Public pools, hotels and swimming clubs need their floors cleaned overnight without a diver or an attendant with a pole. We sell pool equipment to them through dealers, and want a cable-powered floor cleaning robot that scrubs, sucks up dirt, filters it and steers itself. One attendant carries it, puts it in, lifts it out and empties it.

The robot plugs into our existing poolside cabinet, which holds the switch, timer and radio. Its output can be trimmed up to 28 V, and it talks over RS-485. The cable belongs to this job and must float clear of the machine.

This is a premium product. Buyers keep it for years and judge it by life and easy repair, though price still counts. We expect to sell 500 a year.

| Need | Target or limit |
|---|---|
| Pool floor, 25 x 12.5 m | cleaned within 2 hours |
| Water depth | 0.45 to 5 m, IP68 |
| Water | 6 to 35 °C, up to 3 mg/l free chlorine |
| Flow | 55 m³/h |
| Dirt held | 3.4 kg, from 0.15 mm grain |
| Supply at the robot | 24 V, at most 400 W running |
| Footprint | within 600 x 600 mm |
| Mass, empty and dry | at most 25 kg |
| Weight under water | 2 to 5 kg; sinks and stays upright |
| Floor break | crosses from level to a slope of 1 in 3 |
| Lifting point | 660 N (twice the robot full of water and dirt) |
| Water outlet | stops an 8.6 mm child's finger probe |
| Service | emptied without tools; wear parts changed with hand tools |

The designer's answer:

## What the pool asks for

The sweep sets the speed. With 300 mm suction mouths, a 12.5 m width takes 42 lanes of 25 m, or 1,050 m. Two hours less five minutes of turning needs 9.1 m/min.

The other hard cases are 0.5 bar of water at 5 m, a ridge rising between the wheels at a floor break, and a 660 N pull on the lifting point.

## Choices that shape the robot

| Question | Taken | Alternative | Why it loses |
|---|---|---|---|
| Where is the pump? | On board | Poolside, with 30 m of 50 mm hose | 55 m³/h runs at 7.8 m/s and loses about 3.3 bar: 5 kW against 400 W |
| How does it steer? | Two drives, each belted to the front and rear roller halves on its side | A drive in each of four halves | Two more sealed drives add about 2.6 kg and two more shaft seals that can leak |
| Where is the main float? | In the cover, high up | The same 4.3 litres at the belly | The centre of buoyancy drops about 40 mm, and it has only about 15 mm in hand |
| Which cable cores? | 6 mm² in a 20 mm jacket | 4 mm² in a 16 mm jacket | It floats, at 195 g/m against 201 displaced, but leaves the robot less than 24 V |

Over 32 m, 4 mm² cores would lose 4.5 to 5 V at 16 A and leave less than 24 V, even with the cabinet trimmed to 28 V. The 6 mm² cores lose about 5 x 4/6 = 3.3 V, so the cabinet is trimmed to 27.3 V; water of 35 °C adds 0.2 V, which its 28 V covers.

The extra copper takes 195 g/m to 231, too much for a 16 mm jacket. Without its copper, the thinner cable weighs 123 g/m over 193 mm², so its foam is no heavier than 0.64 g/cm³. Growing to 20 mm adds 113 mm² of foam, or at most 72 g/m: 303 g/m against 314 displaced.

## Water path

A propeller throws water upward through a 70 mm outlet, so the jet also presses the robot down. Water enters two floor mouths, rises through 160 x 30 mm throats and passes a bag on the suction side, so grit is caught before the blades. Rubber flaps hold the dirt in when the pump stops.

With the dome off, a finger would fit under the outlet collar. Upright bars stand there between its feet, and one between the two struts of each foot, where the gap would widen from 8.8 mm to 9.5. They leave 7.3 mm at most, so the 8.6 mm probe passes nowhere; what they cost in flow is to be measured.

The motor gives 0.8 N m at 3,000 rpm, or 250 W. I estimate 46 m³/h in free water and 40 through a clean bag. At 40, the throats run at 1.2 m/s and the jet pushes down with ρQ²/A = 32 N.

That is short of 55 m³/h. Power rises with the cube of flow, so this bore would need 250 x (55/46)³ = 427 W at the shaft, over the whole supply limit. In free water an 80 mm bore would need 427 x (70/80)⁴ = 250 W, all that the motor gives, and it widens the collar, the crown ring and the cover's 108 mm hole. The bore must still grow to at least 80 mm, with impeller, finger guard and pump head to match. The bag takes its share of the flow, so bore and bag area have to be worked out together for 55 m³/h. Both take room from the float in the cover, so weight under water and balance need a new sum.

The bag holds about 3.8 litres round the pump; 3.4 kg of wet sand takes about 1.8. Its mesh is 105 micron.

## Grip, torque and turning

With 3.5 kg of weight under water, 3.4 kg of dirt counted dry and 32 N of jet, the floor carries 100 N. If one side slides at a friction of 1, it needs 50 N x 0.067 m = 3.35 N m at the rollers. Through 24 to 64 teeth that is 1.26 N m at the gearmotor, which is rated at 2.5. At 55 m³/h an 80 mm outlet pushes with 46 N, which makes it 1.4.

At 75 rpm the 134 mm traction bands run at 11.8 m/min.

If one belt takes the full 2.5 N m, it pulls 131 N. The outer belt lies 52 mm from the inner bearing and the bearings are 14.8 mm apart, so the outer one sees about 460 N. A 6802 bears about 800 N static. The 4 N m peak gives 740 N, and 9 N in the slack strand uses up the rest, so the peak must be limited or the bearings set further apart.

The running gear repeats when turned half round, so one cheek, yoke and drive serve both sides. The belts of a side run in planes 15 mm apart.

## A belly that clears the ridge

With wheels of 67 mm radius, 359 mm apart, a break to 1 in 3 rises 28.2 mm between them. The steel floor sits at 31 mm and hangs on four side tabs, which keeps its underside smooth. Suction needs a smaller gap, so rubber lips reach down to 12 mm and side strips to 16 mm. Both fold over the ridge.

## Dry rooms

Each gearmotor lies in a stainless can between two acetal caps, with O-rings and a lip seal. At 0.5 bar the hoop stress in the can's thinner ends is 0.05 MPa x 25 / 1.5 = 0.8 MPa, so sealing and handling set the wall. Gap filler carries the motor's heat to the can.

The pump motor stands over the control case, and its foot is the case's lid. Two lip seals in tandem guard the shaft. Motor and board share one dry room, which saves a joint, but a failed seal reaches both.

## Lifting

The line is tied to polyester webbing, beside the rubber grip that is moulded on it. Tied at one end, it may load a single M5 bolt: 660 N / 14.2 mm² = 46 MPa, where even the softest A4 grade takes about 120 in shear. At the bolt hole the 8 kN webbing keeps 17 of its 25 mm, or about 5.4 kN.

## Materials and processes at 500 a year

| Pieces | Material | Process and what it asks |
|---|---|---|
| Chassis, cheeks, floor, brackets, yokes, plates | Stainless 316 | Laser and bend; chassis 2.5 mm with R30 shoulders, most others 2 mm |
| Pump screen, hoops | Stainless 316 | Rolled or bent, then welded to the filter plate |
| Axles, shafts, posts, cans, sleeves | Stainless 316 | Turned; O-ring lands on the cans |
| Drive and pump caps, small pulleys, idlers, guides, bushes | Acetal | Turned, some then milled |
| Control case; dome base | Acetal; HDPE | Milled; thick sections, which would sink and warp in a mould |
| Dome | HDPE | Rotational moulding: one closed double wall, then foamed |
| Brush rings (16,000 a year), end brushes | TPE | Injection moulded with draft, stretched on |
| Hubs; roller pulleys, dome clips; funnels | PVC; acetal; PP | Injection moulded |
| Impeller; collar, crown ring | PBT-GF30; ASA | Injection moulded; blades, guard and finger bars draw straight from two mould halves |
| Roller tubes | PVC | Pipe, bored and slotted |
| Lips, grip; strips, flaps, crown seal | EPDM | Pressed; die-cut |
| Floats, traction bands | Foam | Sawn |
| Bag | Polyester mesh | Cut flat and sewn |

Bought: motors, belts, bearings, seals, underwater connectors, infrared detectors, drain valves, webbing and fasteners.

## Leads

The supply enters the case through one gland. Two drive leads and two detector leads plug into its wall from outside, so a drive can be changed without opening the dry room.

## Building and emptying

1. Fit the cable socket and drain valves to the chassis, then clamp the pump and control case together through the deck.
2. Hang the cheeks with their drives; plug in the leads; add the suction floor and handle.
3. Slide in the rollers with their belts looped on, lay the belts on the drive pulleys and close the sides.
4. Add the base, filter and dome.

To empty it, turn two clips half round, lift the dome, lift out the filter and slip the bag's elastic hem off its plate. For new brushes, free the belts, take out the roller, slide the half off its axle, pull its outer hub and the band's peg, and slide the rings off.

## Check against the brief

| Target | Verdict |
|---|---|
| Floor in 2 hours | Time met on paper: 89 min of lanes and about 4 of turns; steering to be tested. Strips along the walls missed |
| 0.45 to 5 m, IP68 | Height 366 mm: met; sealing at 5 m to be tested |
| Pool water | Acetal under long chlorine dosing to be tested, as are motors and board in water of 35 °C |
| 55 m³/h | Missed: about 46 free, 40 through the bag, less what the finger bars cost; all to be tested |
| 3.4 kg, 0.15 mm | Met by volume and mesh; flow with a full bag to be tested |
| 24 V, 400 W | On paper 15.8 A, 379 W at 24 V, only 21 W under the limit, so to be measured; the cable takes about 3.3 V of the cabinet's 27.3 |
| 600 x 600 mm | Met: 510 wide, about 515 long over the handle |
| 25 kg | Met: 22.5 kg; lifting it out full, at up to 330 N, to be tried by one attendant |
| 2 to 5 kg under water, upright | Estimated 3.5 kg; to be reckoned anew with the wider outlet and its bag, then tested |
| 1 in 3 break | 2.8 mm clear while the bands are round; they are soft, so their squash under 114 N, the load with an 80 mm outlet, must be worked out and tested; past 2.8 mm they must be firmer |
| 660 N | Bolt and webbing strong enough across the hole; tear-out at the webbing's end, its tight fold in the grip and the deck to be tested |
| Outlet probe | Met: widest gap about 8.1 mm against 8.6, at the top face; the wider guard must keep to it |
| Service | Met as drawn: the clips turn by hand, and screws and push fits free brushes, belts and seals |
| Years of life | Not shown: hours of motors, shaft seals and belts to be worked out |
| Floating cable | Floats on paper, but only 11 g/m lighter than the water it displaces; to be tested |
| Price | Not costed |

Weak spots: the dry room has no leak sensor and needs one. With the dome off, only the finger bars guard the impeller and nothing cuts the pump, so the cabinet must be switched off first until a dome switch is added. The brushes end 43 mm inside the guide rollers' outer faces, which leaves a strip unbrushed along walls; the mouths end 105 mm inside. Side brushes that sweep inward must be added, or the buyer asked whether the strips may stay.

Open points, not yet in the model that follows:

- Wider outlet and matching bag: hold up release.
- Side brushes, unless the buyer lets the strips along walls stay.
- A limit on the drives' peak torque, or bearings set further apart.
- Leak sensor in the dry room, and dome switch.

design.py (build123d, millimetres) builds the pieces and their assembly, and ends with product, the parts list, where each made piece names the folder of its shop programs. Its other words: bodies: what moves as one, the first standing still; joins: how the copies of a body hold; joints: a tree, each at 0 in the pose drawn; after: joints that move first; loose: taken away before the rest moves; stops: copies that meet at the end of a range; couples: gears, screws, belts and cables; rolls: how it runs on the floor; cables: drawn only; order: each copy with the way it comes from, and how far; show: about six seconds of the product at work; along: threaded on before the wire is fixed; beside: lies by the product; in_place: wound, tied or threaded where it sits; limbs: a latch, tab or flap that bends as part of its piece; carries: the load of its use; yearly: how many are made in a year; spec: the ratings, loads, sizes and flows of such a product; drives: what moves each axis; tools: tool points with their payload. Part 1 of 4:

FILE: design.py
"""Cable-powered floor cleaner for public pools: two split brush rollers, skid steering, propeller pump, bag filter."""

import functools
import math

from build123d import *

# The axles lie along x, the front faces -y, the left side is +x. The running gear repeats when turned half round about z.

# ---- Chassis
WIDTH = 510
SIDE = 221                      # outer face of a side wall
DECK = 149                      # top of the deck
CHASSIS_T = 2.5
SHOULDER_R = 30
UNDER = DECK - CHASSIS_T
DECK_FLAT = SIDE - SHOULDER_R
WALL_TOP = DECK - SHOULDER_R
SHOULDER_ARC = (SHOULDER_R - CHASSIS_T / 2) * math.pi / 2
DECK_NOSE, DECK_CORNER, WALL_CORNER = 214, 177, 189     # half lengths: amid the deck, at its corner, under the shoulder
AXLE_Y, AXLE_Z = 179.5, 67
AXLE_TRAVEL = 3                 # the axles sit in slots, which take up 6 mm of belt
LOBE_R = 36
WALL_EAR = [(102, AXLE_Z - LOBE_R), (96, 25.5), (78, 25.5), (78, 38), (86, 41), (86, 55)]        # y, z; it takes the side strip's lowest screw
WINDOW = [*WALL_EAR, (92, 70), (82, WALL_TOP)]          # its edge up the wall
WINDOW_TOP_Y, WINDOW_RISE, WINDOW_R = 72, 22, 16
SHOULDER_SLOT_Y, SHOULDER_SLOT_W = -151, 13
SHEET_T, BEND_R = 2, 2          # cheeks and centre brackets
CLEAR = {2.5: 2.9, 3: 3.4, 4: 4.5, 5: 5.5, 6: 6.6}      # clearance holes
CLINCH = {4: 5.4, 5: 6.4}                               # holes for self-clinching nuts
COUNTERBORE = {3: 6, 4: 7.5, 5: 12}
PITCH = {2.5: 0.45, 3: 0.5, 4: 0.7, 5: 0.8, 6: 1, 12: 1.5, 16: 1.5}
TURNS = (0, 180)                # left side, right side

# ---- Side strips, wall guides, handle
STRIP_T, STRIP_LOW = 4, 16                              # a rubber skirt, which folds away over a break in the pool's floor
STRIP_EDGE = [(156, STRIP_LOW), (156, 26), (112, 66), (92, 62), (74, 39)]      # y, z
STRIP_SCREWS = [(s * y, z) for s in (-1, 1) for y, z in ((85, 32), (95, 41), (113, 41))]
STRIP_SLOT = (131, 32, 16, 5)   # y, z, length, width
GUIDE_D, GUIDE_L = 26, 33
GUIDE_X = (WIDTH - GUIDE_D) / 2
GUIDE_TOP, GUIDE_LOW, GUIDE_W, GUIDE_T = 85, 45, 22, 3  # the bracket; it is bent at a radius of one thickness
GUIDE_SCREW_Z, GUIDE_TIP_R, GUIDE_FOOT_R = 53, 10, 5
POST_D, POST_L, POST_HEAD_D, POST_HEAD_T, POST_THREAD = 8, 31, 12, 2.5, 10
POST_BORE, POST_RECESS = 8.2, 13
POST_SLOT = (1.5, 1.5)                                  # width and depth, for a screwdriver
POST_PLAY = 0.5
POST_SEAT = POST_L - 2 * POST_PLAY                      # length of a roller's hub
HANDLE_X, HANDLE_Y, HANDLE_REACH = 53, -196, 60         # 32 mm are free for the fingers
GRIP_D, GRIP_L, GRIP_END, GRIP_RIB_D, GRIP_RIBS = 15, 84, 3, 19, 9
WEBBING_W, WEBBING_T, WEBBING_TAIL = 25, 3, 16          # two plies
WEBBING_CORE, WEBBING_TURN = 10, 60                     # it runs folded through the grip, and turns toward the bolts beyond it
HANDLE_BUSH_D, HANDLE_BUSH_L, HANDLE_FLANGE_D, HANDLE_FLANGE_T = 8, 2.6, 21, 2      # the bushes bear on the deck and squeeze the webbing

# ---- Rollers; stations are measured from the robot's middle
AXLE_D, AXLE_THREAD = 12, 14
AXLE_L = 2 * (SIDE - CHASSIS_T)
TUBE_D, TUBE_WALL, TUBE_FROM, TUBE_L = 90, 3, 7, 205    # PVC pipe
KEY_W, KEY_SLOT_L, KEY_NOTCH_L = 8, 50, 10               # the keys of pulley and hubs run in slots of the tube
SPIGOT_D, SEAT_PLAY, SEAT_GRIP = 84.4, 0.1, 0.1         # the tube's ends are bored: the inner hub is cemented, the outer one pulls out to free the wear parts
HUB_D, HUB_T, HUB_DEEP, HUB_WALL, HUB_RIBS, HUB_KEY_L = 104, 3, 13, 2.5, 6, 5
BUSH_D, BUSH_L, BUSH_BORE, BUSH_FLANGE_D, BUSH_FLANGE_T = 16, 15, 12.25, 24, 2.5
RING_W, RINGS, RING_D, BRUSH_D, FINS, FIN_T = 15, 7, 98, 132, 36, (4, 2.6)           # the brush mat is a stack of rings
SOFT_BORE = TUBE_D - 3          # the brush rings are stretched 3% over the tube
BAND_D, BAND_W, BAND_BORE = 2 * AXLE_Z, 55, SOFT_BORE
PEG_D, PEG_L, PEG_STEM, PEG_BARB = 11, 13, 6, 0.4       # a sunk peg keeps each band from turning on its tube
END_D, END_W, END_ROOT_D, END_FINS, END_SLIT = 120, 16, 99, 24, 7
CORE_D, CORE_BORE, CORE_L = 82, 16, TUBE_L - 2 * HUB_DEEP               # a float in each tube
BAND_FROM = TUBE_FROM + RINGS * RING_W
BAND_TO = BAND_FROM + BAND_W
PEG_AT = BAND_FROM + BAND_W / 2
CENTRE_FRONT, CENTRE_BACK, CENTRE_R, CENTRE_FLANGE = 31, 2, 18, 24      # centre bracket, from the axle
CENTRE_SCREWS = [(-15, -AXLE_Y - y) for y in (7, 22)]
DRAFT, DEEP_DRAFT, SHUT_OFF = 0.6, 1.1, 3

# ---- Belts: HTD 5M, 585 long, 9 wide; 24 to 64 teeth
BELT_PITCH, BELT_W, BELT_T, BELT_CORD = 5, 9, 1.7, 0.57
DRIVE_TEETH, ROLLER_TEETH, GROOVE_W, GROOVE_DEEP = 24, 64, 3.3, 2.2
DRIVE_TIP_R, ROLLER_TIP_R = (z * BELT_PITCH / (2 * math.pi) - BELT_CORD for z in (DRIVE_TEETH, ROLLER_TEETH))
ROLLER_PULLEY_W, ROLLER_FLANGE_D, ROLLER_FLANGE_T, ROLLER_PULLEY_BORE = 14, 110, 2.5, 90.3
PULLEY_FROM, PULLEY_FLANGE_D, PULLEY_FLANGE_T, PULLEY_FACE = 165, 44, 5, 10
PULLEY_W = PULLEY_FLANGE_T + PULLEY_FACE
DISC_D, DISC_T, DISC_L, DISC_BORE_L, DISC_SEAT = 58, 6, 23, 10, 18      # the white cap in the window
IDLER_Y, IDLER_Z, IDLER_D, IDLER_FLANGE_D, IDLER_RECESS, IDLER_TREAD, IDLER_TRAVEL = 62, 77.5, 44, 50, 36, (4, 29.5), 8
YOKE_EDGE = [(40, 108), (55, 70), (70, 70), (70, 85), (48, 118)]       # y, z; it keeps the idlers' studs from turning

# ---- Cheeks and suction floor
CHEEK_X, CHEEK_Y, CHEEK_TOP_Y, CHEEK_FLANGE = 162, 109, 98, 24
CHEEK_SCREW_X, CHEEK_SCREW_Y = 177, 86
FLOOR_Z, FLOOR_Y = 31, 116                              # a break from level to a slope of 1 in 3 rises 28.2 mm between the rollers
FLOOR_TOP = FLOOR_Z + SHEET_T
CHEEK_LOW = FLOOR_TOP + BEND_R
TAB_Y, TAB_W, TAB_SCREW_Z, TAB_TOP, TAB_R = 78, 22, 46, 53, 5           # the floor hangs on the cheeks by four tabs, so that its underside is smooth
INLET_Y, MOUTH, THROAT, FUNNEL_WALL, FUNNEL_NECK, FUNNEL_RIM = 87, (300, 36), (160, 30), 2.5, 14, 8
LIP_FLANGE_T, LIP_LOW, LIP_T, LIP_PLAY = 2, 12, (2.5, 1.5), 0.5         # two rubber blades carry each mouth down to 12 mm above the pool's floor
FUNNEL_Z = FLOOR_TOP + LIP_FLANGE_T
FUNNEL_EARS, FUNNEL_EAR_Y = (-105, 105), 28
FLOOR_DRAINS, FLOOR_DRAIN_D, FLOOR_WINDOW_W = [(0, y) for y in (-30, 0, 30)], 10, 30     # the drives' caps reach into windows
FLOAT_IN, FLOAT_OUT, FLOAT_LOW, FLOAT_L = 169, 215, 109, 156
TRIM_FROM, TRIM_L = 42, 116                             # a foam block on each side of each drive; with the other floats they leave about 3.5 kg under water
TRIM_SECTION = [(20, FLOOR_TOP), (49, FLOOR_TOP), (49, 50), (65, 50), (65, 103), (39, 103), (39, 55)]      # y, z

# ---- Sealed drives; stations from the cheek's inner face
CORD, GLAND_DEEP, GLAND_W = 2.5, 1.9, 3.15              # O-ring cord and its groove
SKIRT, CAN_PLAY = 10, 0.2
CAN_SKIN, CAN_LAND, CAN_LEAD = 0.5, 11, 0.4             # a can's ends are turned from a larger tube, for the O-rings
CAN_D, CAN_BORE, CAN_L = 50, 47, 102                    # gap filler carries the gearmotor's 14 W of loss to the can, with 4 K of rise
CAP_D, CAP_L, NOSE_D, ROD_CIRCLE, REAR_T = 72, 30, 48, 63, 8
CAN_GLAND_Y, LEAD_THREAD = -11, 12                      # M12 x 1.5 for the lead's gland
SEAL_D, SEAL_W, JOURNAL_D, LIP_LEAD = 42, 7, 15, 1      # lip seal 15 x 42 x 7
BEARING_D, BEARING_W, BEARINGS_AT, SHAFT_WAY = 24, 5, (-26.8, -12), 20  # two bearings 6802 take the pull of the belts
SHIM_BORE, SHIM_T = 18, 1                               # DIN 988, on the gearhead's pilot; it leaves the bearings 0.2 of end play
GEAR_D, GEAR_L, GEAR_PILOT, GEAR_CIRCLE, GEAR_SEAT, PILOT_L = 42, 37, 25, 35, -10, 2
MOTOR_D, MOTOR_L, HALL_D, HALL_L = 38, 54, 30, 5
STUB_D, STUB_L, STUB_FLAT, SOCKET_L = 8, 17, 3, 16      # the motors' shafts; the pump's has a flat, the gearhead's a key
STUB_KEY, STUB_KEY_L, STUB_KEY_AT, STUB_KEY_SEAT = 3, 12, 10, 1.8       # DIN 6885 key 3 x 3 x 12
SOCKET_D, SOCKET_KEYWAY, SOCKET_KEYWAY_TO, RELIEF_D, RELIEF_AT = 8.1, 3.03, 5.45, 3.5, 12.5      # the gearhead floats in its socket; a cross hole ends the keyway
SHAFT_FROM, COLLAR_D, SET_SCREW_AT, SET_SCREW_L = 3, 17, 4, 5           # the shaft begins 3 from the motor's face
SHAFT_D, SHAFT_END, SHAFT_THREAD = 12, 42, 13
KEY, KEY_L, KEY_SEAT, KEYWAY, KEYWAY_TO = 4, 28, 2.5, 4.06, 7.8         # DIN 6885 key 4 x 4 x 28
ROD_L, ROD_DEEP, CAP_THREAD = 118, 10, 11.5

# ---- Control case and pump
CASE_W, CASE_R, CASE_LOW, CASE_FLOOR, CASE_BORE = 124, 12, 105, 114, 104
CASE_CIRCLE, CASE_THREAD, CASE_LEAD, CASE_DECK_HOLE = 118, 15, 1, 107   # the case's O-ring passes the deck untouched
GLAND_Z, GLAND_Y = 126, 27
CASE_GLANDS = [(-1, 0, 16), *[(s, y, LEAD_THREAD) for s in (-1, 1) for y in (-GLAND_Y, GLAND_Y)]]     # side, y, thread
BOARD_D, BOARD_T, BOARD_CIRCLE, BOARD_Z, BOARD_THREAD, WELL_D = 102, 1.6, 93, 117, 7.2, 84      # the well takes the leads under the board
FOOT_D, FOOT_T, FOOT_SPIGOT, FOOT_BORE, FOOT_SEAT, FOOT_RING_Z, FOOT_THREAD = 132, 14, 14, 82, 9, -8.5, 9
FOOT_GROOVE_D = CASE_BORE - CAN_PLAY - 2 * GLAND_DEEP
PUMP_D, PUMP_CAN_D, PUMP_CAN_L, PUMP_ROD_CIRCLE = 85, 89, 105, 101
PUMP_CAN_BORE = PUMP_D + 1                              # gap filler carries the motor's 62 W of loss to the can, with 1 K of rise
PUMP_CAN_Z = DECK + FOOT_T - SKIRT
HEAD_Z = PUMP_CAN_Z + PUMP_CAN_L                        # the motor's face
HEAD_D, HEAD_T, HEAD_L, HEAD_SEAT, HEAD_WAY, HEAD_BOSS_D, HEAD_THREAD = 110, 6, 26, 6, 18, 54, 10.5
HEAD_BEVEL = 2                                          # the filter slides off over it
HEAD_PILOT_D, HEAD_PILOT_H = 86, 3                      # centres the outlet collar round the impeller
HEAD_SEALS_AT = (11, 11 + SEAL_W)                       # two seals in tandem, packed with grease, on a hard-chromed journal
PUMP_L, PUMP_SHELL_L, PUMP_PILOT, PUMP_CIRCLE = 100, 92, 22, 32
IMPELLER_Z, IMPELLER_D, IMPELLER_HUB_D, IMPELLER_H = 312, 69, 18, 28
IMPELLER_BORE, IMPELLER_FLAT, IMPELLER_SEAT, IMPELLER_WEB = 10, 4, 17, 3
BLADES, BLADE_PITCH, BLADE_W = 3, (90, 160), 3.4        # mm a turn at the inlet and the outlet edge; 250 W at 3,000 rpm give about 46 m3/h, and 40 through a clean bag

# ---- Dome: a double wall that floats the robot upright; rigid foam between the skins bears the water's pressure
DOME_WALL, RIM_Z, DOME_PARTING, CROWN_SEAT, CEILING, DOME_HOLE_R = 3, 157.5, 175, 322, 303, 54
SKIRT_R, RIM_R = 178, (160, 177)
DOME_SECTION = [(RIM_R[1], RIM_Z, 6), (SKIRT_R, DOME_PARTING, 0), (167, 258, 8), (141, 265, 4), (135, 302, 150), (115, 345, 20), (88, 345, 22), (68, CROWN_SEAT, 4), (DOME_HOLE_R, CROWN_SEAT, 6),
                (DOME_HOLE_R, CEILING, 6), (98, CEILING, 40), (158, 195, 30), (RIM_R[0], RIM_Z, 6)]      # r, z, radius; the inner skin follows the bag at 16 mm
SWELL_SECTION = [(164, DOME_PARTING - 8, 8), (211, DOME_PARTING - 8, 8), (183, 256, 9), (147, 260, 8)]
SWELL_Y, SWELL_R = (67, 58), 5                          # half width below and above
LUG_R, LUG_H, LUG_W, LUG_ROUND = 191, 14, 36, 5         # under the clips
FILL_AT, FILL_D = (0, -90), 10                          # vent and filling hole, under the plate's tongue
CHANNEL_W, CHANNEL_R = 60, 5
PLATE_D, PLATE_HOLE, TONGUE_W, TONGUE_L = 126, 82, 52, 126
COLLAR_BORE, COLLAR_WALL, COLLAR_TOP = 70, 2, 366
COLLAR_LOW, COLLAR_RIM_T, COLLAR_BELL_R = 299, 3, 5     # the collar stands on the pump head, and stays over the impeller when the dome is off
STRUT_T, STRUT_GAP, STRUT_KNEE, STRUT_TOP, STRUT_PAD_T, STRUT_PLAY = 3, 8.8, (49, 301), 313, 3, 0.1      # four feet of two struts each
BAR_RING_R, BAR_R, BAR_T, BAR_ANGLES = 45.7, 45.3, 2.5, (0, 20, 32.5, 45, 57.5, 70)      # finger bars in each quarter, on a ring that passes the rods' washers; no gap passes 7.3 mm
CROWN_RING_D, CROWN_RING_T, CROWN_RING_WALL, CROWN_BORE, CROWN_LEAD_H = 132, 3, 2.5, 83, 15       # a ring in the dome's hole leads it down over the collar
CROWN_SEAL_D, CROWN_SEAL_BORE, CROWN_SEAL_T, CROWN_SQUEEZE = 110, 74.5, 2, 0.3                    # a rubber washer shuts the gap round the collar
CROWN_KEYS, CROWN_KEY, CROWN_KEY_T = (3, 11), (9, 14, 8), 2.4           # over these columns of the screen two keys stop the dome from turning: radial, wide, deep
BOSS_D, BOSS_PILOT, BOSS_DEEP, BOSS_CIRCLE = 7, 2.8, 10.3, 99
GUARD_H, GUARD_VANES, GUARD_RINGS, GUARD_T = 9, 8, (17, 35, 53), (1.5, 0.9)   # no gap passes 8 mm; the bars thin out along the jet
GUARD_NOSE, GUARD_NOSE_R = 2.5, 0.5                     # the guard's rings meet the jet with a round nose
VANE_H, VANE_T, VANE_ANGLE, VANE_NOSE_R, VANE_WEB = 15, 1.8, 35, 1.5, 2       # its vanes run on downward, curve into the impeller's swirl and turn it into pressure
RIM_SEAL_T, RIM_SEAL_TOP, BULB_D, SQUEEZE = 3, 166, 8, 2                # its bulb and the inlet gaskets are squeezed by 2 mm
RIM_SEAL_GRIP = 0.2                                     # the seal's legs spring onto the rim by this much a side
BASE_D, BASE_T, BASE_LAND, BASE_SPIGOT_D, BASE_LEAD, BASE_HOLE = 354, 15, 3, 310, 2, 134
BASE_SCREWS, BASE_SEAT = [(x, y) for x in (-95, 95) for y in (-45, 45)], 9
GUTTER_R, GUTTER_W, GUTTER_DEEP = 136, 12, 3            # traps the bag's hem under the filter plate
DRAINS, DRAIN_D, DRAIN_STEM, DRAIN_CIRCLE = [(x, y) for x in (-108, 108) for y in (-22, 22)], 18, 4, 13
CLIP_CIRCLE, CLIP_ANGLE, CLIP_THROW = 402, 55, 6
CLIP_STEM_D, CLIP_HEAD_D, CLIP_HEAD_T, CLIP_WALL, CLIP_RIM, WAVE_GAP = 14.8, 27, 9, 3, 2.5, 0.7
CLIP_RAMP_R, CLIP_LAND = 35, 6                          # the knob's underside rises 6 mm, and draws the lug down as it turns
CLIP_WING, CLIP_WING_H, CLIP_RIB, CLIP_STOP_AT = 28, 11, 13, 11         # a wing for the thumb; the rib under it meets a screw's head at shut and at open
CLIP_NECK = DOME_PARTING + LUG_H / 2 - DECK - WAVE_GAP  # underside of the head
SLEEVE_L, SLEEVE_FLANGE_T, SLEEVE_BORE = WAVE_GAP + CLIP_NECK + CLIP_HEAD_T, 2, 5.2
SLEEVE_D, SLEEVE_FLANGE_D, CLIP_BORE = 10, 13, 10.2

# ---- Filter
GASKET_T, GASKET_W = 6, 6
FILTER_Z = DECK + BASE_T + GASKET_T - SQUEEZE
FILTER_D, THIN_T = 290, 1
PINS, PIN_D, PIN_L, PIN_HOLE = [(-125, 0), (125, 0)], 5, 16, 6          # they set the plate's inlets over the base's, and find no other hole on their circle
SCREEN_D, SCREEN_COLUMNS, SCREEN_WINDOW, SCREEN_ROWS_AT, SEAM = 120, 16, (19, 26, 3), (53, 83, 113), 0.2
SCREEN_H = CEILING - CROWN_RING_T - FILTER_Z - SHEET_T                  # the dome presses the holder down by it
SCREEN_NOTCH = (15.5, 9, 3)                             # for the dome's keys: wide, deep, lead-in
FILTER_HOLE = SCREEN_D - 2 * THIN_T
HOOPS, HOOP_D, HOOP_OUT, HOOP_IN, HOOP_KNEE, HOOP_TOP, HOOP_H, HOOP_R = 6, 4, 140.5, 72, 20, 96, 100, 10
FLAP_T, FLAP_EDGE = 2, [(88, 66), (88, 106), (56, 119)]
FLAP_BAR, FLAP_STUDS = (112, 11), [(x, 113.5) for x in (-46, 0, 46)]
BAG_T = 0.5
CLAMP_Z, CLAMP_W, CLAMP_T, CLAMP_GRIP, CLAMP_ANGLE = 6, 9, 0.7, 0.1, 20 # a band clamp holds the bag's neck on the screen; its screw lies between two hoops
HEM_T, HEM_LAP, HEM_CORD = 1, 8, 6

# ---- Cable entry and obstacle detectors
SOCKET_AT = (-172, 116)
SOCKET_H, PLUG_H, BOOT_H, CABLE_D = 24, 36, 50, 20
SOCKET_FLANGE_D, SOCKET_FLANGE_T, SOCKET_CIRCLE = 48, 6, 41
SOCKET_TAIL, SHELL_D, SHELL_FROM, SHELL_L, SHELL_OUT, SHELL_REACH = 20, 22, 11, 20, 24.5, 18       # a potted shell shuts the socket's back; depths under the deck's top
LEAD_NOSE, LEAD_PLUG_FROM, LEAD_PLUG_TO = 15.5, 5, 42   # drives and detectors plug into the case from outside
LINE_D, BUOY_D, BUOY_L, BUOY_AT = 6, 52, 44, (545, 360)  # the lifting line and its float, which lies beside the robot
IR_AT, IR_SIZE, IR_THREAD = (88, -190), (28, 26, 10.5), 8.5             # under the deck's edge, looking past the handle
IR_SCREWS = [(IR_AT[0] + x, IR_AT[1] + 5) for x in (-9, 9)]
IR_LEAD_D, LEAD_CLIP_AT, LEAD_CLIP_REACH, LEAD_CLIP_T = 4, (IR_AT[0], -162), 7, 0.75     # a P-clip keeps the lead off the roller

BOTTOM, TOP = ((Align.CENTER, Align.CENTER, a) for a in (Align.MIN, Align.MAX))
FLIP = Rot(180, 0, 0)


def polar(diameter, count, start=0):
    return [(diameter / 2 * math.cos(a), diameter / 2 * math.sin(a)) for a in (math.radians(start + 360 * k / count) for k in range(count))]


def both_ends(points):
    """The points, and the same turned half round."""
    return [(s * x, s * y) for s in (1, -1) for x, y in points]


def outline(corners, plane=Plane.XY):
    """A closed sketch through (u, v) or (u, v, radius)."""
    with BuildSketch() as sketch:
        Polygon(*[c[:2] for c in corners], align=None)
        for u, v, radius in (c for c in corners if len(c) > 2 and c[2]):
            fillet(sketch.vertices().sort_by_distance((u, v, 0))[0], radius)
    return plane * sketch.sketch


def section(corners):
    """Half the section of a round piece, (r, z) or (r, z, radius)."""
    return outline(corners, Plane.XZ)


def holes(points, d, low, high):
    """Cuts holes along z from the piece that is being built."""
    with Locations([(x, y, low) for x, y in points]):
        Cylinder(d / 2, high - low, align=BOTTOM, mode=Mode.SUBTRACT)


def tapped(points, d, face, depth):
    """Blind threads from the face at z; a negative depth goes down. The core hole runs three pitches on."""
    way, core = math.copysign(1, depth), (d - PITCH[d]) / 2
    floor = face + depth + way * 3 * PITCH[d]
    hole = Solid.revolve(section([(0, face), (d / 2, face), (d / 2, face + depth), (core, face + depth), (core, floor), (0, floor + way * 0.6 * core)]).face(), 360, Axis.Z)
    return [Pos(x, y) * hole for x, y in points]


def ring_groove(bore, z):
    """The O-ring groove in a bore, as corners of a section that runs upward."""
    return [(bore / 2, z - GLAND_W / 2), (bore / 2 + GLAND_DEEP, z - GLAND_W / 2), (bore / 2 + GLAND_DEEP, z + GLAND_W / 2), (bore / 2, z + GLAND_W / 2)]


# ======================================================================== chassis
def girth(z):
    """Where the height z of a side wall lies in the chassis blank."""
    return DECK_FLAT + SHOULDER_ARC + WALL_TOP - z


CHEEK_SCREWS = [(s * CHEEK_SCREW_X, y) for s in (1, -1) for y in (-CHEEK_SCREW_Y, CHEEK_SCREW_Y)]
CLIPS = polar(CLIP_CIRCLE, 2, CLIP_ANGLE)
CLIP_STOPS = [(-CLIP_WALL / 2 - 2.78, s * CLIP_STOP_AT) for s in (-1, 1)]       # from a clip's axis: heads of M3 beside its rib
HANDLE_SCREWS = [(s * HANDLE_X, HANDLE_Y) for s in (-1, 1)]
WALL_THREADS = [(s * AXLE_Y, GUIDE_SCREW_Z) for s in (-1, 1)]
LEAD_CLIP_SCREWS = both_ends([(LEAD_CLIP_AT[0] - LEAD_CLIP_REACH, LEAD_CLIP_AT[1])])
STOP_SCREWS = both_ends([tuple(Vector(CLIP_CIRCLE / 2 + x, y).rotate(Axis.Z, CLIP_ANGLE))[:2] for x, y in CLIP_STOPS])
SOCKET_SCREWS = [(SOCKET_AT[0] + x, SOCKET_AT[1] + y) for x, y in polar(SOCKET_CIRCLE, 2, 90)]
DECK_THREADS = {2.5: LEAD_CLIP_SCREWS, 3: STOP_SCREWS + SOCKET_SCREWS}
TAB_SCREWS = [(s * TAB_Y, TAB_SCREW_Z) for s in (-1, 1)]
NECK = (THROAT[0] + 2 * FUNNEL_WALL, THROAT[1] + 2 * FUNNEL_WALL)


def chassis_blank():
    """The chassis laid flat, as the laser cuts it."""
    lobe, corner = Vector(girth(AXLE_Z), AXLE_Y), Vector(girth(WALL_TOP), WALL_CORNER)
    tangent = lobe + (corner - lobe).normalized().rotate(Axis.Z, -math.degrees(math.acos(LOBE_R / (corner - lobe).length))) * LOBE_R
    top = girth(WALL_TOP) - WINDOW_RISE
    with BuildSketch() as blank:
        with BuildLine():
            ThreePointArc((-DECK_FLAT + 6, DECK_CORNER), (0, DECK_NOSE), (DECK_FLAT - 6, DECK_CORNER))
            for s in (1, -1):
                Polyline((s * (DECK_FLAT - 6), DECK_CORNER), (s * (DECK_FLAT + 3), DECK_CORNER), (s * corner.X, corner.Y), (s * tangent.X, tangent.Y))
                ThreePointArc((s * tangent.X, tangent.Y), (s * lobe.X, AXLE_Y + LOBE_R), (s * (lobe.X + LOBE_R), AXLE_Y))
                Polyline((s * (lobe.X + LOBE_R), AXLE_Y), *[(s * girth(z), y) for y, z in WINDOW], (s * top, WINDOW_TOP_Y), (s * top, 0))
            Line((-top, 0), (top, 0))
        make_face()
        fillet([v for v in blank.vertices() if abs(v.Y - WINDOW_TOP_Y) < 0.01], WINDOW_R)
        fillet([v for v in blank.vertices() if any(abs(v.Y - y) < 0.01 for y, _ in WALL_EAR)], 3)
        mirror(about=Plane.XZ)
        with Locations(both_ends([(DECK_FLAT + SHOULDER_ARC / 2, SHOULDER_SLOT_Y)])):
            RectangleRounded(SHOULDER_ARC + 10.4, SHOULDER_SLOT_W, 5, mode=Mode.SUBTRACT)
        with Locations((0, INLET_Y), (0, -INLET_Y)):
            SlotOverall(NECK[0] + 1.5, NECK[1] + 1.5, mode=Mode.SUBTRACT)
        with Locations([(s * lobe.X, y) for s in (1, -1) for y in (-AXLE_Y, AXLE_Y)]):
            SlotCenterToCenter(AXLE_TRAVEL, CLEAR[6], rotation=90, mode=Mode.SUBTRACT)
        bores = [(CASE_DECK_HOLE, [(0, 0)]), (16.5, [SOCKET_AT]), (CLINCH[4], both_ends([(girth(z), y) for y, z in STRIP_SCREWS])),
                 (CLEAR[5], CHEEK_SCREWS + HANDLE_SCREWS), (CLEAR[4], polar(CASE_CIRCLE, 4, 45) + both_ends(CENTRE_SCREWS)), (CLEAR[3], both_ends(IR_SCREWS)), (CLINCH[5], BASE_SCREWS + CLIPS),
                 (DRAIN_STEM, DRAINS), (3.5, [(x + u, y + v) for x, y in DRAINS for u, v in polar(DRAIN_CIRCLE, 6)])]
        for d, places in bores:
            with Locations(places):
                Circle(d / 2, mode=Mode.SUBTRACT)
    return blank.sketch


def round_the_shoulder(wire):
    """The solid that an outline of the blank sweeps toward the axis of the left shoulder."""
    def laid(point, depth):
        angle = (point.X - DECK_FLAT) / SHOULDER_ARC * math.pi / 2
        r = depth / math.cos(angle - math.pi / 4)
        return Vector(DECK_FLAT + r * math.sin(angle), point.Y, WALL_TOP + r * math.cos(angle))

    steps = [k / 12 for k in range(13)]
    return Solid.make_loft([Wire([Edge.make_spline([laid(e @ t, depth) for t in steps], parameters=steps) for e in wire.order_edges()]) for depth in (SHOULDER_R / 2, SHOULDER_R + 2)], ruled=True)


@functools.cache
def make_chassis():
    blank = chassis_blank()
    zone = lambda a, b: (blank & outline([(a, -WIDTH), (b, -WIDTH), (b, WIDTH), (a, WIDTH)])).faces()
    swept = Compound([round_the_shoulder(f.outer_wire()) for f in zone(DECK_FLAT - 0.1, girth(WALL_TOP) + 0.1)])
    with BuildPart() as side:
        revolve(Plane(origin=(DECK_FLAT, 0, DECK - CHASSIS_T / 2), z_dir=(1, 0, 0), x_dir=(0, 1, 0)) * Face.make_rect(WIDTH, CHASSIS_T), Axis((DECK_FLAT, 0, WALL_TOP), (0, 1, 0)), 90)
        add(swept, mode=Mode.INTERSECT)
        wall = Plane(origin=(SIDE, 0, WALL_TOP + girth(WALL_TOP)), x_dir=(0, 0, -1), z_dir=(1, 0, 0))
        extrude([wall * f for f in zone(girth(WALL_TOP), girth(0))], CHASSIS_T, dir=(-1, 0, 0))
        with Locations([Plane.YZ.offset(SIDE) * Pos(y, z) for y, z in WALL_THREADS]):
            Cylinder(2.5 / 2, CHASSIS_T, align=TOP, mode=Mode.SUBTRACT)
    with BuildPart() as chassis:
        extrude([Pos(0, 0, DECK) * f for f in zone(-DECK_FLAT, DECK_FLAT)], CHASSIS_T, dir=(0, 0, -1))
        add([side.part.rotate(Axis.Z, turn) for turn in TURNS])
        for d, places in DECK_THREADS.items():
            holes(places, d, UNDER, DECK)
    return chassis.part


def make_cheek():
    """Carries one drive and its idlers, and hangs the suction floor from the deck."""
    back, face, tip = CHEEK_X, CHEEK_X + SHEET_T, CHEEK_X + CHEEK_FLANGE
    angle = [(back, CHEEK_LOW), (face, CHEEK_LOW), (face, UNDER - SHEET_T, BEND_R), (tip, UNDER - SHEET_T), (tip, UNDER), (back, UNDER, BEND_R + SHEET_T)]
    with BuildPart() as cheek:
        extrude(outline(angle, Plane.XZ), CHEEK_Y, both=True)
        extrude(cheek_web(DECK, Plane.YZ), SIDE, dir=(1, 0, 0), mode=Mode.INTERSECT)
        holes(CHEEK_SCREWS[:2], CLINCH[5], UNDER - SHEET_T, UNDER)
    return cheek.part


def cheek_web(high, plane=Plane.XY):
    """The cheek seen from the side, in y and z."""
    edge = [(CHEEK_Y, CHEEK_LOW, TAB_R), (CHEEK_Y, FLOAT_LOW - 7), (CHEEK_TOP_Y, FLOAT_LOW + 18), (CHEEK_TOP_Y, high)]
    with BuildSketch() as web:
        add(outline(edge + [(-y, *rest) for y, *rest in edge[::-1]]))
        with Locations(TAB_SCREWS):
            Circle(CLINCH[5] / 2, mode=Mode.SUBTRACT)
        with Locations((0, AXLE_Z)):
            Circle(NOSE_D / 2 + 0.2, mode=Mode.SUBTRACT)
            with Locations(polar(ROD_CIRCLE, 4, 45)):
                Circle(CLEAR[4] / 2, mode=Mode.SUBTRACT)
        with Locations((IDLER_Y, IDLER_Z), (-IDLER_Y, IDLER_Z)):
            SlotCenterToCenter(IDLER_TRAVEL, CLEAR[5], rotation=90, mode=Mode.SUBTRACT)
    return plane * web.sketch


def make_idler_yoke():
    """Lies behind the cheek and carries both idlers' studs through its slots."""
    with BuildPart() as yoke:
        edge = [(y, z, 3) for y, z in YOKE_EDGE]
        extrude(outline(edge + [(-y, z, r) for y, z, r in edge[::-1]]), SHEET_T, dir=(0, 0, 1))
        holes([(s * IDLER_Y, IDLER_Z) for s in (-1, 1)], 5, 0, SHEET_T)
    return yoke.part


FLOOR_STUDS = both_ends([(x, INLET_Y - FUNNEL_EAR_Y) for x in FUNNEL_EARS])


def floor_plan():
    """The flat part of the suction floor."""
    end_cap, head = CHEEK_X - CAP_L - CAN_L + (SKIRT - REAR_T) / 2, CHEEK_X
    with BuildSketch() as plan:
        RectangleRounded(2 * CHEEK_X, 2 * FLOOR_Y, 8)
        with Locations((0, INLET_Y), (0, -INLET_Y)):
            SlotOverall(*(size + 2 * (LIP_T[0] + LIP_PLAY) for size in MOUTH), mode=Mode.SUBTRACT)
        for x, length in ((end_cap, SKIRT + REAR_T), (head, 2 * (CAP_L + SKIRT))):
            with Locations((x, 0), (-x, 0)):
                RectangleRounded(length + 4, FLOOR_WINDOW_W, 2, mode=Mode.SUBTRACT)
        for d, places in ((FLOOR_DRAIN_D, FLOOR_DRAINS), (4, FLOOR_STUDS)):
            with Locations(places):
                Circle(d / 2, mode=Mode.SUBTRACT)
    return plan.sketch


def floor_tabs(root, top, plane=Plane.XY):
    """One side's tabs in y and z, with their screw holes."""
    with BuildSketch() as tabs:
        for y, _ in TAB_SCREWS:
            add(outline([(y - TAB_W / 2, root), (y + TAB_W / 2, root), (y + TAB_W / 2, top, TAB_R), (y - TAB_W / 2, top, TAB_R)]))
        with Locations([(y, top - TAB_TOP + z) for y, z in TAB_SCREWS]):
            Circle(CLEAR[5] / 2, mode=Mode.SUBTRACT)
    return plane * tabs.sketch


def make_suction_floor():
    inside, outside = CHEEK_X + SHEET_T, CHEEK_X + 2 * SHEET_T
    angle = [(CHEEK_X - 1, FLOOR_Z), (outside, FLOOR_Z, BEND_R + SHEET_T), (outside, TAB_TOP), (inside, TAB_TOP), (inside, FLOOR_TOP, BEND_R), (CHEEK_X - 1, FLOOR_TOP)]
    with BuildPart() as tabs:
        extrude(outline(angle, Plane.XZ), FLOOR_Y, both=True)
        extrude(floor_tabs(0, TAB_TOP, Plane.YZ), SIDE, dir=(1, 0, 0), mode=Mode.INTERSECT)
    with BuildPart() as floor:
        extrude(Pos(0, 0, FLOOR_Z) * floor_plan(), SHEET_T, dir=(0, 0, 1))
        add([tabs.part.rotate(Axis.Z, turn) for turn in TURNS])
    return floor.part


FUNNEL_H = DECK - FUNNEL_Z - 0.5


def funnel_body(wall):
    """The funnel's passage, or with a wall its outside."""
    spread = 2 * FUNNEL_NECK * math.tan(math.radians(DRAFT))
    with BuildPart() as body:
        for z, (length, width), more in ((0, MOUTH, 0), (FUNNEL_H - FUNNEL_NECK, THROAT, spread), (FUNNEL_H, THROAT, 0)):
            with BuildSketch(Plane.XY.offset(z)):
                SlotOverall(length + more + 2 * wall, width + more + 2 * wall)
        loft(ruled=True)
    return body.part


def mouth_flange():
    """The foot of a funnel, and of the lip under it."""
    with BuildSketch() as flange:
        SlotOverall(*(size + 2 * FUNNEL_RIM for size in MOUTH))
        with Locations([(x, 8 - FUNNEL_EAR_Y) for x in FUNNEL_EARS]):
            SlotCenterToCenter(16, 14, rotation=90)
        with Locations([(x, -FUNNEL_EAR_Y) for x in FUNNEL_EARS]):
            Circle(CLEAR[4] / 2, mode=Mode.SUBTRACT)
    return flange.sketch


def make_funnel():
    with BuildPart() as funnel:
        extrude(mouth_flange(), FUNNEL_WALL)
        add(funnel_body(FUNNEL_WALL))
        add(funnel_body(0), mode=Mode.SUBTRACT)
    return funnel.part


def make_suction_lip():
    """Its flange lies on the suction floor; the blades hang through it and fold away over a ridge."""
    middle, (root, tip), drop = (MOUTH[1] + LIP_T[0]) / 2, LIP_T, FLOOR_TOP - LIP_LOW
    with BuildPart() as lip:
        with BuildSketch():
            add(mouth_flange())
            SlotOverall(*MOUTH, mode=Mode.SUBTRACT)
        extrude(amount=LIP_FLANGE_T)
        for y in (-middle, middle):
            extrude(outline([(y - root / 2, 0), (y - tip / 2, -drop), (y + tip / 2, -drop), (y + root / 2, 0)], Plane.YZ), (MOUTH[0] - MOUTH[1]) / 2, both=True)
    return lip.part


def make_side_strip():
    with BuildPart() as strip:
        with BuildSketch():
            edge = [(y, z, r) for (y, z), r in zip(STRIP_EDGE, (2, 4, 14, 10, 12))]
            add(outline(edge + [(-y, z, r) for y, z, r in edge[::-1]]))
            with Locations([(s * STRIP_SLOT[0], STRIP_SLOT[1]) for s in (-1, 1)]):
                SlotOverall(*STRIP_SLOT[2:], mode=Mode.SUBTRACT)
        extrude(amount=STRIP_T)
        holes(STRIP_SCREWS, CLEAR[4], 0, STRIP_T)
    return strip.part


FLOAT_TOP = UNDER - SHEET_T
FLOAT_SECTION = [(FLOAT_IN, FLOAT_LOW), (FLOAT_OUT - 2, FLOAT_LOW), (FLOAT_OUT, FLOAT_LOW + 2),
                 *[(DECK_FLAT + (FLOAT_OUT - DECK_FLAT) * math.cos(a), WALL_TOP + (FLOAT_TOP - WALL_TOP) * math.sin(a)) for a in (k * math.pi / 24 for k in range(13))], (FLOAT_IN, FLOAT_TOP)]


def make_side_float():
    with BuildPart() as block:
        extrude(outline(FLOAT_SECTION), FLOAT_L / 2, both=True)
    return block.part


def make_trim_float():
    with BuildPart() as block:
        extrude(outline(TRIM_SECTION), TRIM_L / 2, both=True)
    return block.part


GUIDE_REACH = GUIDE_X - SIDE


def make_guide_bracket():
    """Origin on the side wall, under the axle."""
    tip, low = GUIDE_REACH + GUIDE_W / 2, GUIDE_TOP - GUIDE_T
    angle = [(0, GUIDE_LOW), (GUIDE_T, GUIDE_LOW), (GUIDE_T, low, GUIDE_T), (tip, low), (tip, GUIDE_TOP), (0, GUIDE_TOP, 2 * GUIDE_T)]
    with BuildPart() as bracket:
        extrude(outline(angle, Plane.XZ), GUIDE_W / 2, both=True)
        fillet(bracket.edges().filter_by(Axis.Z).group_by(Axis.X)[-1], GUIDE_TIP_R)
        fillet(bracket.edges().filter_by(Axis.X).group_by(Axis.Z)[0], GUIDE_FOOT_R)
        holes([(GUIDE_REACH, 0)], CLEAR[5], low, GUIDE_TOP)
        with BuildSketch(Plane.YZ):
            with Locations((0, AXLE_Z)):
                Circle(CLEAR[6] / 2)
            with Locations((0, GUIDE_SCREW_Z)):
                SlotCenterToCenter(AXLE_TRAVEL, CLEAR[2.5])
        extrude(amount=GUIDE_T, mode=Mode.SUBTRACT)
    return bracket.part


def centre_web(high, plane=Plane.XY):
    """The centre bracket seen from the side, in y and z."""
    front, back = -AXLE_Y - CENTRE_FRONT, -AXLE_Y + CENTRE_BACK
    with BuildSketch() as web:
        add(outline([(front, high), (front, WALL_TOP), (-AXLE_Y - CENTRE_R, AXLE_Z), (-AXLE_Y - CENTRE_R, AXLE_Z - CENTRE_R, CENTRE_R - 2), (-AXLE_Y + CENTRE_R, AXLE_Z - CENTRE_R, CENTRE_R - 2),
                     (-AXLE_Y + CENTRE_R, AXLE_Z), (back, WALL_TOP), (back, high)]))
        with Locations((-AXLE_Y, AXLE_Z)):
            SlotCenterToCenter(AXLE_TRAVEL, AXLE_D + 0.6, mode=Mode.SUBTRACT)
    return plane * web.sketch


def make_centre_bracket():
    half = SHEET_T / 2
    angle = [(-half, 0), (half, 0), (half, UNDER, BEND_R + SHEET_T), (-CENTRE_FLANGE, UNDER), (-CENTRE_FLANGE, UNDER - SHEET_T), (-half, UNDER - SHEET_T, BEND_R)]
    with BuildPart() as bracket:
        extrude(outline(angle, Plane.XZ), WIDTH, both=True)
        extrude(centre_web(DECK, Plane.YZ), 2 * CENTRE_FLANGE, both=True, mode=Mode.INTERSECT)
        holes(CENTRE_SCREWS, CLINCH[4], UNDER - SHEET_T, UNDER)
    return bracket.part


def make_post():
    """The fixed pin of a guide roller or an idler."""
    r, head, top = POST_D / 2, POST_HEAD_D / 2, POST_L + POST_HEAD_T
    with BuildPart() as post:
        revolve(section([(0, 0), (r - 0.3, 0), (r, 0.3), (r, POST_L), (head, POST_L), (head, top), (0, top)]), Axis.Z)
        add(tapped([(0, 0)], 5, 0, POST_THREAD), mode=Mode.SUBTRACT)
        with Locations((0, 0, top)):
            Box(2 * POST_HEAD_D, *POST_SLOT, align=TOP, mode=Mode.SUBTRACT)
    return post.part


def make_guide_roller():
    r, bore, recess = GUIDE_D / 2, POST_BORE / 2, POST_RECESS / 2
    with BuildPart() as roller:
        revolve(section([(bore, 0), (r, 0, 3), (r, GUIDE_L, 5), (recess, GUIDE_L), (recess, POST_SEAT), (bore, POST_SEAT)]), Axis.Z)
    return roller.part


def make_handle():
    """The ribbed grip, moulded over the webbing; origin on the deck, between the bolts."""
    end, rib = GRIP_L / 2 + GRIP_END, GRIP_L / GRIP_RIBS
    with BuildPart() as handle:
        ribs = [c for k in range(GRIP_RIBS) for c in ((-GRIP_L / 2 + k * rib + 1, GRIP_D / 2), (-GRIP_L / 2 + (k + 0.5) * rib, GRIP_RIB_D / 2 + 0.6, 2.5), (-GRIP_L / 2 + (k + 1) * rib - 1, GRIP_D / 2))]
        grip = Plane(origin=(0, -HANDLE_REACH, WEBBING_T / 2))
        revolve(outline([(-end, 0), (-end, GRIP_D / 2, 1.5), *ribs, (end, GRIP_D / 2, 1.5), (end, 0)], grip), Axis(grip.origin, (1, 0, 0)))
        add(make_handle_webbing(), mode=Mode.SUBTRACT)
    return handle.part


def make_handle_webbing():
    inner, outer, half = HANDLE_X - WEBBING_W / 2, HANDLE_X + WEBBING_W / 2, WEBBING_CORE / 2
    edge = [(WEBBING_TURN + WEBBING_CORE, -HANDLE_REACH - half, WEBBING_CORE), (outer, -WEBBING_W / 2, 0), (outer, WEBBING_TAIL, 3), (inner, WEBBING_TAIL, 3), (inner, -WEBBING_W / 2, 0), (WEBBING_TURN, half - HANDLE_REACH, 1)]
    with BuildPart() as webbing:
        extrude(outline([(-x, y, r) for x, y, r in edge[::-1]] + edge), WEBBING_T, dir=(0, 0, 1))
        holes([(s * HANDLE_X, 0) for s in (-1, 1)], HANDLE_BUSH_D, 0, WEBBING_T)
    return webbing.part


def make_handle_bush():
    bore, r, flange, top = CLEAR[5] / 2, HANDLE_BUSH_D / 2, HANDLE_FLANGE_D / 2, HANDLE_BUSH_L + HANDLE_FLANGE_T
    with BuildPart() as bush:
        revolve(section([(bore, 0), (r, 0), (r, HANDLE_BUSH_L), (flange - 0.5, HANDLE_BUSH_L), (flange, HANDLE_BUSH_L + 0.5), (flange, top), (bore, top)]), Axis.Z)
    return bush.part


# ======================================================================== rollers
def lean(height, draft=DRAFT):
    return height * math.tan(math.radians(draft))


def make_axle():
    r, half = AXLE_D / 2, AXLE_L / 2
    with BuildPart() as axle:
        revolve(section([(0, -half), (r - 0.6, -half), (r, 0.6 - half), (r, half - 0.6), (r - 0.6, half), (0, half)]), Axis.Z)
        add(tapped([(0, 0)], 6, half, -AXLE_THREAD) + tapped([(0, 0)], 6, -half, AXLE_THREAD), mode=Mode.SUBTRACT)
    return axle.part


def tube(outside, bore, length):
    with BuildPart() as piece:
        with BuildSketch():
            Circle(outside / 2)
            Circle(bore / 2, mode=Mode.SUBTRACT)
        extrude(amount=length)
    return piece.part


def tube_blank():
    """The pipe with its bored ends; the outer one tapers like the hub's spigot."""
    r, bore, deep = TUBE_D / 2, TUBE_D / 2 - TUBE_WALL, HUB_DEEP + 1
    loose, tight = (SPIGOT_D + SEAT_PLAY) / 2, (SPIGOT_D - SEAT_GRIP) / 2
    with BuildPart() as pipe:
        revolve(section([(loose, 0), (r, 0), (r, TUBE_L), (tight, TUBE_L), (tight - lean(deep), TUBE_L - deep), (bore, TUBE_L - deep - 0.1), (bore, deep + 0.5), (loose, deep)]), Axis.Z)
    return pipe.part


def make_roller_tube():
    with BuildPart() as pipe:
        add(tube_blank())
        with BuildSketch(Plane.YZ):
            for z, length in ((0, KEY_NOTCH_L), (TUBE_L, KEY_SLOT_L)):
                with Locations((0, z)):
                    SlotOverall(2 * length, KEY_W, rotation=90)
            with Locations((0, PEG_AT - TUBE_FROM)):
                Circle(PEG_STEM / 2)
        extrude(amount=TUBE_D, mode=Mode.SUBTRACT)
    return pipe.part


def make_core_float():
    return tube(CORE_D, CORE_BORE, CORE_L)


def make_traction_band():
    with BuildPart() as band:
        add(tube(BAND_D, BAND_BORE, BAND_W))
        with Locations(Plane.YZ * Pos(0, BAND_W / 2)):
            Cylinder(PEG_D / 2, BAND_D, align=BOTTOM, mode=Mode.SUBTRACT)
    return band.part


def make_roller_hub():
    """Its outer face lies on z = 0; the spigot goes into the tube."""
    rim, boss, bore, top, high = SPIGOT_D / 2, BUSH_D / 2 + HUB_WALL + 0.5, BUSH_D / 2, HUB_T + HUB_DEEP, HUB_DEEP - 4
    d = lean(HUB_DEEP)
    with BuildPart() as hub:
        revolve(section([(bore, 0), (HUB_D / 2, 0), (HUB_D / 2 - lean(HUB_T), HUB_T), (rim, HUB_T), (rim - d, top - 0.8), (rim - d - 0.6, top), (rim - HUB_WALL + d, top), (rim - HUB_WALL, HUB_T, 0.8),
                         (boss, HUB_T, 0.8), (boss - d, top), (bore, top)]), Axis.Z)
        rib = extrude(outline([(-0.9, HUB_T), (0.9, HUB_T), (0.9 - lean(high), HUB_T + high), (lean(high) - 0.9, HUB_T + high)], Plane.YZ.offset(boss - 1)), rim - boss - 0.3, dir=(1, 0, 0), mode=Mode.PRIVATE)
        with PolarLocations(0, HUB_RIBS):
            add(rib)
        key, reach = KEY_W / 2 - 0.1, TUBE_D / 2 - 1.2
        add(Pos(0, 0, HUB_T) * drafted([(rim - 1, -key), (reach, -key), (reach, key), (rim - 1, key)], HUB_KEY_L))
    return hub.part


def make_bush():
    r, bore, flange = BUSH_D / 2 + 0.045, BUSH_BORE / 2, BUSH_FLANGE_D / 2
    with BuildPart() as bush:
        revolve(section([(bore, -BUSH_FLANGE_T), (flange, -BUSH_FLANGE_T), (flange, 0), (r, 0), (r, BUSH_L - 1), (r - 0.5, BUSH_L), (bore, BUSH_L)]), Axis.Z)
    return bush.part


def soft_ring(outside, width):
    with BuildPart() as ring:
        revolve(section([(SOFT_BORE / 2, 0), (outside / 2, 0), (outside / 2 - lean(width), width), (SOFT_BORE / 2 + lean(width), width)]), Axis.Z)
    return ring.part


def drafted(corners, height):
    with BuildPart() as rib:
        extrude(outline(corners), height, dir=(0, 0, 1), taper=DRAFT)
    return rib.part


def make_brush_ring():
    root, tip = RING_D / 2 - 1, BRUSH_D / 2
    with BuildPart() as ring:
        add(soft_ring(RING_D, RING_W))
        fin = drafted([(root, -FIN_T[0] / 2), (tip, -FIN_T[1] / 2), (tip, FIN_T[1] / 2), (root, FIN_T[0] / 2)], RING_W)
        with PolarLocations(0, FINS):
            add(fin)
    return ring.part


def make_end_brush():
    """Broad paddles with slits about as wide between them."""
    root, tip = END_ROOT_D / 2 - 1.5, END_D / 2
    half = lambda r: (r * 2 * math.pi / END_FINS - END_SLIT) / 2
    with BuildPart() as ring:
        add(soft_ring(END_ROOT_D, END_W))
        paddle = drafted([(root, -half(root)), (tip, -half(tip)), (tip, half(tip)), (root, half(root))], END_W)
        with PolarLocations(0, END_FINS):
            add(paddle)
    return ring.part


def make_roller_pulley():
    bore, face = ROLLER_PULLEY_BORE / 2, ROLLER_PULLEY_W - ROLLER_FLANGE_T
    root, key = ROLLER_TIP_R - GROOVE_DEEP, KEY_W / 2 - 0.1
    with BuildPart() as pulley:
        revolve(section([(bore, 0), (ROLLER_FLANGE_D / 2, 0), (ROLLER_FLANGE_D / 2, ROLLER_FLANGE_T), (root, ROLLER_FLANGE_T), (root - lean(face), ROLLER_PULLEY_W), (bore + lean(ROLLER_PULLEY_W), ROLLER_PULLEY_W)]), Axis.Z)
        land = (BELT_PITCH - GROOVE_W) / 2
        tooth = drafted([(root - 0.5, -2 * land), (root + 0.8, -1.2 * land), (ROLLER_TIP_R, -land), (ROLLER_TIP_R, land), (root + 0.8, 1.2 * land), (root - 0.5, 2 * land)], face)
        with Locations((0, 0, ROLLER_FLANGE_T)), PolarLocations(0, ROLLER_TEETH):
            add(tooth)
        add(drafted([(bore - 2.2, -key), (bore + 0.5, -key), (bore + 0.5, key), (bore - 2.2, key)], ROLLER_PULLEY_W))
    return pulley.part


# ======================================================================== drives
def drive_teeth():
    """The outline of the drive pulley's teeth."""
    with BuildSketch() as teeth:
        Circle(DRIVE_TIP_R)
        with PolarLocations(DRIVE_TIP_R - GROOVE_DEEP + GROOVE_W / 2 + 2, DRIVE_TEETH, start_angle=180 / DRIVE_TEETH):
            SlotCenterToCenter(4, GROOVE_W, mode=Mode.SUBTRACT)
    return teeth.sketch


def make_drive_pulley():
    with BuildPart() as pulley:
        Cylinder(PULLEY_FLANGE_D / 2, PULLEY_FLANGE_T, align=BOTTOM)
        extrude(Pos(0, 0, PULLEY_FLANGE_T) * drive_teeth(), PULLEY_FACE)
        with BuildSketch():
            Circle(SHAFT_D / 2)
            Rectangle(KEYWAY_TO, KEYWAY, align=(Align.MIN, Align.CENTER))
        extrude(amount=PULLEY_W, mode=Mode.SUBTRACT)
    return pulley.part


def make_pulley_cap():
    bore, hub, disc = SHAFT_D / 2, PULLEY_FLANGE_D / 2, DISC_D / 2
    with BuildPart() as cap:
        revolve(section([(bore, 0), (hub, 0), (hub, DISC_L - DISC_T), (disc, DISC_L - DISC_T), (disc, DISC_L, 2), (hub, DISC_L), (hub - 1, DISC_L - 1), (bore, DISC_L - 1), (bore, DISC_SEAT),
                         (CLEAR[5] / 2, DISC_SEAT), (CLEAR[5] / 2, DISC_BORE_L), (bore, DISC_BORE_L)]), Axis.Z)
    return cap.part


def make_idler():
    """A spool wide enough for either belt's plane."""
    bore, tread, flange, recess = POST_BORE / 2, IDLER_D / 2, IDLER_FLANGE_D / 2, IDLER_RECESS / 2
    with BuildPart() as idler:
        revolve(section([(bore, 0), (10, 0), (10, 1), (flange, 1), (flange, IDLER_TREAD[0]), (tread, IDLER_TREAD[0]), (tread, IDLER_TREAD[1]), (flange, IDLER_TREAD[1]), (flange, GUIDE_L + 1),
                         (recess, GUIDE_L + 1), (recess, POST_SEAT), (bore, POST_SEAT)]), Axis.Z)
    return idler.part

def make_belt():
    """Round the drive pulley, the idler and the roller pulley; the teeth are left off."""
    wheels = [(Vector(0, 0), DRIVE_TIP_R), (Vector(AXLE_Y, 0), ROLLER_TIP_R), (Vector(IDLER_Y, IDLER_Z - AXLE_Z), IDLER_D / 2)]
    pairs = list(zip(wheels, wheels[1:] + wheels[:1]))
    ways = [(b - a).normalized().rotate(Axis.Z, -math.degrees(math.acos((p - q) / (b - a).length))) for (a, p), (b, q) in pairs]
    with BuildPart() as belt:
        with BuildSketch():
            for more, mode in ((BELT_T, Mode.ADD), (0, Mode.SUBTRACT)):
                with BuildLine():
                    for ((a, p), (b, q)), way, after in zip(pairs, ways, ways[1:] + ways[:1]):
                        run = Line(a + way * (p + more), b + way * (q + more))
                        TangentArc(run @ 1, b + after * (q + more), tangent=run % 1)
                make_face(mode=mode)
        extrude(amount=BELT_W / 2, both=True)
    return belt.part


def skirt(can, floor):
    """The bore that takes a can, with its O-ring groove and lead-in, upward to its floor."""
    bore = can + CAN_PLAY
    return [(bore / 2 + 0.6, floor - SKIRT), (bore / 2, floor - SKIRT + 1.5), *ring_groove(bore, floor - SKIRT / 2), (bore / 2, floor)]


def make_drive_head():
    """Holds the gearmotor, the bearings and the lip seal; z = 0 lies on the cheek."""
    r, back, seal, seat = CAP_D / 2, -CAP_L - SKIRT, SHEET_T - SEAL_W, BEARINGS_AT[1] + BEARING_W
    pilot, tight = GEAR_PILOT / 2 + 0.03, BEARING_D / 2 - 0.04
    with BuildPart() as head:
        revolve(section([*skirt(CAN_D, -CAP_L), (pilot + 0.5, -CAP_L), (pilot, 0.5 - CAP_L), (pilot, BEARINGS_AT[0]), (tight, BEARINGS_AT[0] + 0.6), (tight, seat), (SHAFT_WAY / 2, seat), (SHAFT_WAY / 2, seal),
                         (SEAL_D / 2, seal), (SEAL_D / 2, SHEET_T - 0.8), (SEAL_D / 2 + 0.4, SHEET_T), (NOSE_D / 2 - 0.5, SHEET_T), (NOSE_D / 2, SHEET_T - 0.5), (NOSE_D / 2, 0),
                         (r - 0.5, 0), (r, -0.5), (r, back + 0.5), (r - 0.5, back)]), Axis.Z)
        holes(polar(GEAR_CIRCLE, 4, 45), CLEAR[3], -CAP_L, seal)
        holes(polar(GEAR_CIRCLE, 4, 45), COUNTERBORE[3], GEAR_SEAT, seal)
        add(tapped(polar(ROD_CIRCLE, 4, 45), 4, 0, -CAP_THREAD) + tapped(polar(ROD_CIRCLE, 4, 45), 4, back, CAP_THREAD), mode=Mode.SUBTRACT)
    return head.part


def make_drive_end_cap():
    """z = 0 is the floor that the can stands on."""
    r = CAP_D / 2
    with BuildPart() as cap:
        revolve(section([*skirt(CAN_D, 0), (0, 0), (0, REAR_T), (r - 0.5, REAR_T), (r, REAR_T - 0.5), (r, 0.5 - SKIRT), (r - 0.5, -SKIRT)]), Axis.Z)
        holes(polar(ROD_CIRCLE, 4, 45), CLEAR[4], -SKIRT, REAR_T)
        holes([(CAN_GLAND_Y, 0)], LEAD_THREAD, 0, REAR_T)
    return cap.part


def can(d, bore, length):
    r, inside = d / 2, bore / 2
    end = [(inside, CAN_LEAD), (inside + CAN_LEAD, 0), (r - 0.6, 0), (r, 1.6), (r, CAN_LAND), (r + CAN_SKIN, CAN_LAND + CAN_SKIN)]
    with BuildPart() as piece:
        revolve(section(end + [(x, length - z) for x, z in end[::-1]]), Axis.Z)
    return piece.part


def make_drive_can():
    return can(CAN_D, CAN_BORE, CAN_L)


def make_pump_can():
    return can(PUMP_CAN_D, PUMP_CAN_BORE, PUMP_CAN_L)


def motor_socket(d, cross, at):
    """The bore for a motor's shaft, with a cross hole through one wall."""
    r = d / 2
    with BuildPart() as socket:
        revolve(section([(0, 0), (r + 0.4, 0), (r, 0.4), (r, SOCKET_L), (0, SOCKET_L + 0.6 * r)]), Axis.Z)
        with Locations(Plane.YZ * Pos(0, at)):
            Cylinder(cross / 2, COLLAR_D, align=BOTTOM)
    return socket.part


SHAFT_ZERO = SHAFT_FROM - CAP_L                         # the drive shaft's inner end, from the cheek
KEY_AT = PULLEY_FROM - CHEEK_X + PULLEY_W               # where the two pulleys meet
DRIVE_JOURNAL = (BEARINGS_AT[1] - SHAFT_ZERO, PULLEY_FROM - CHEEK_X - SHAFT_ZERO)
INNER_SEAT = BEARINGS_AT[0] + BEARING_W - SHAFT_ZERO    # length of the inner bearing's seat


def make_drive_shaft():
    collar, journal, r = COLLAR_D / 2, JOURNAL_D / 2, SHAFT_D / 2 - 0.015
    (a, b), end = DRIVE_JOURNAL, SHAFT_END - SHAFT_ZERO
    with BuildPart() as shaft:
        revolve(section([(0, 0), (journal - 0.4, 0), (journal, 0.4), (journal, INNER_SEAT), (collar, INNER_SEAT), (collar, a), (journal, a),
                         (journal, b - LIP_LEAD), (journal - LIP_LEAD / 2, b), (r, b), (r, end - 0.6), (r - 0.6, end), (0, end)]), Axis.Z)
        add([motor_socket(SOCKET_D, RELIEF_D, RELIEF_AT), *tapped([(0, 0)], 5, end, -SHAFT_THREAD)], mode=Mode.SUBTRACT)
        Box(SOCKET_KEYWAY_TO, SOCKET_KEYWAY, RELIEF_AT, align=(Align.MIN, Align.CENTER, Align.MIN), mode=Mode.SUBTRACT)
        with BuildSketch(Plane.YZ.offset(SHAFT_D / 2 - KEY_SEAT)):
            with Locations((0, KEY_AT - SHAFT_ZERO)):
                SlotOverall(KEY_L, KEY, rotation=90)
        extrude(amount=KEY, mode=Mode.SUBTRACT)
    return shaft.part
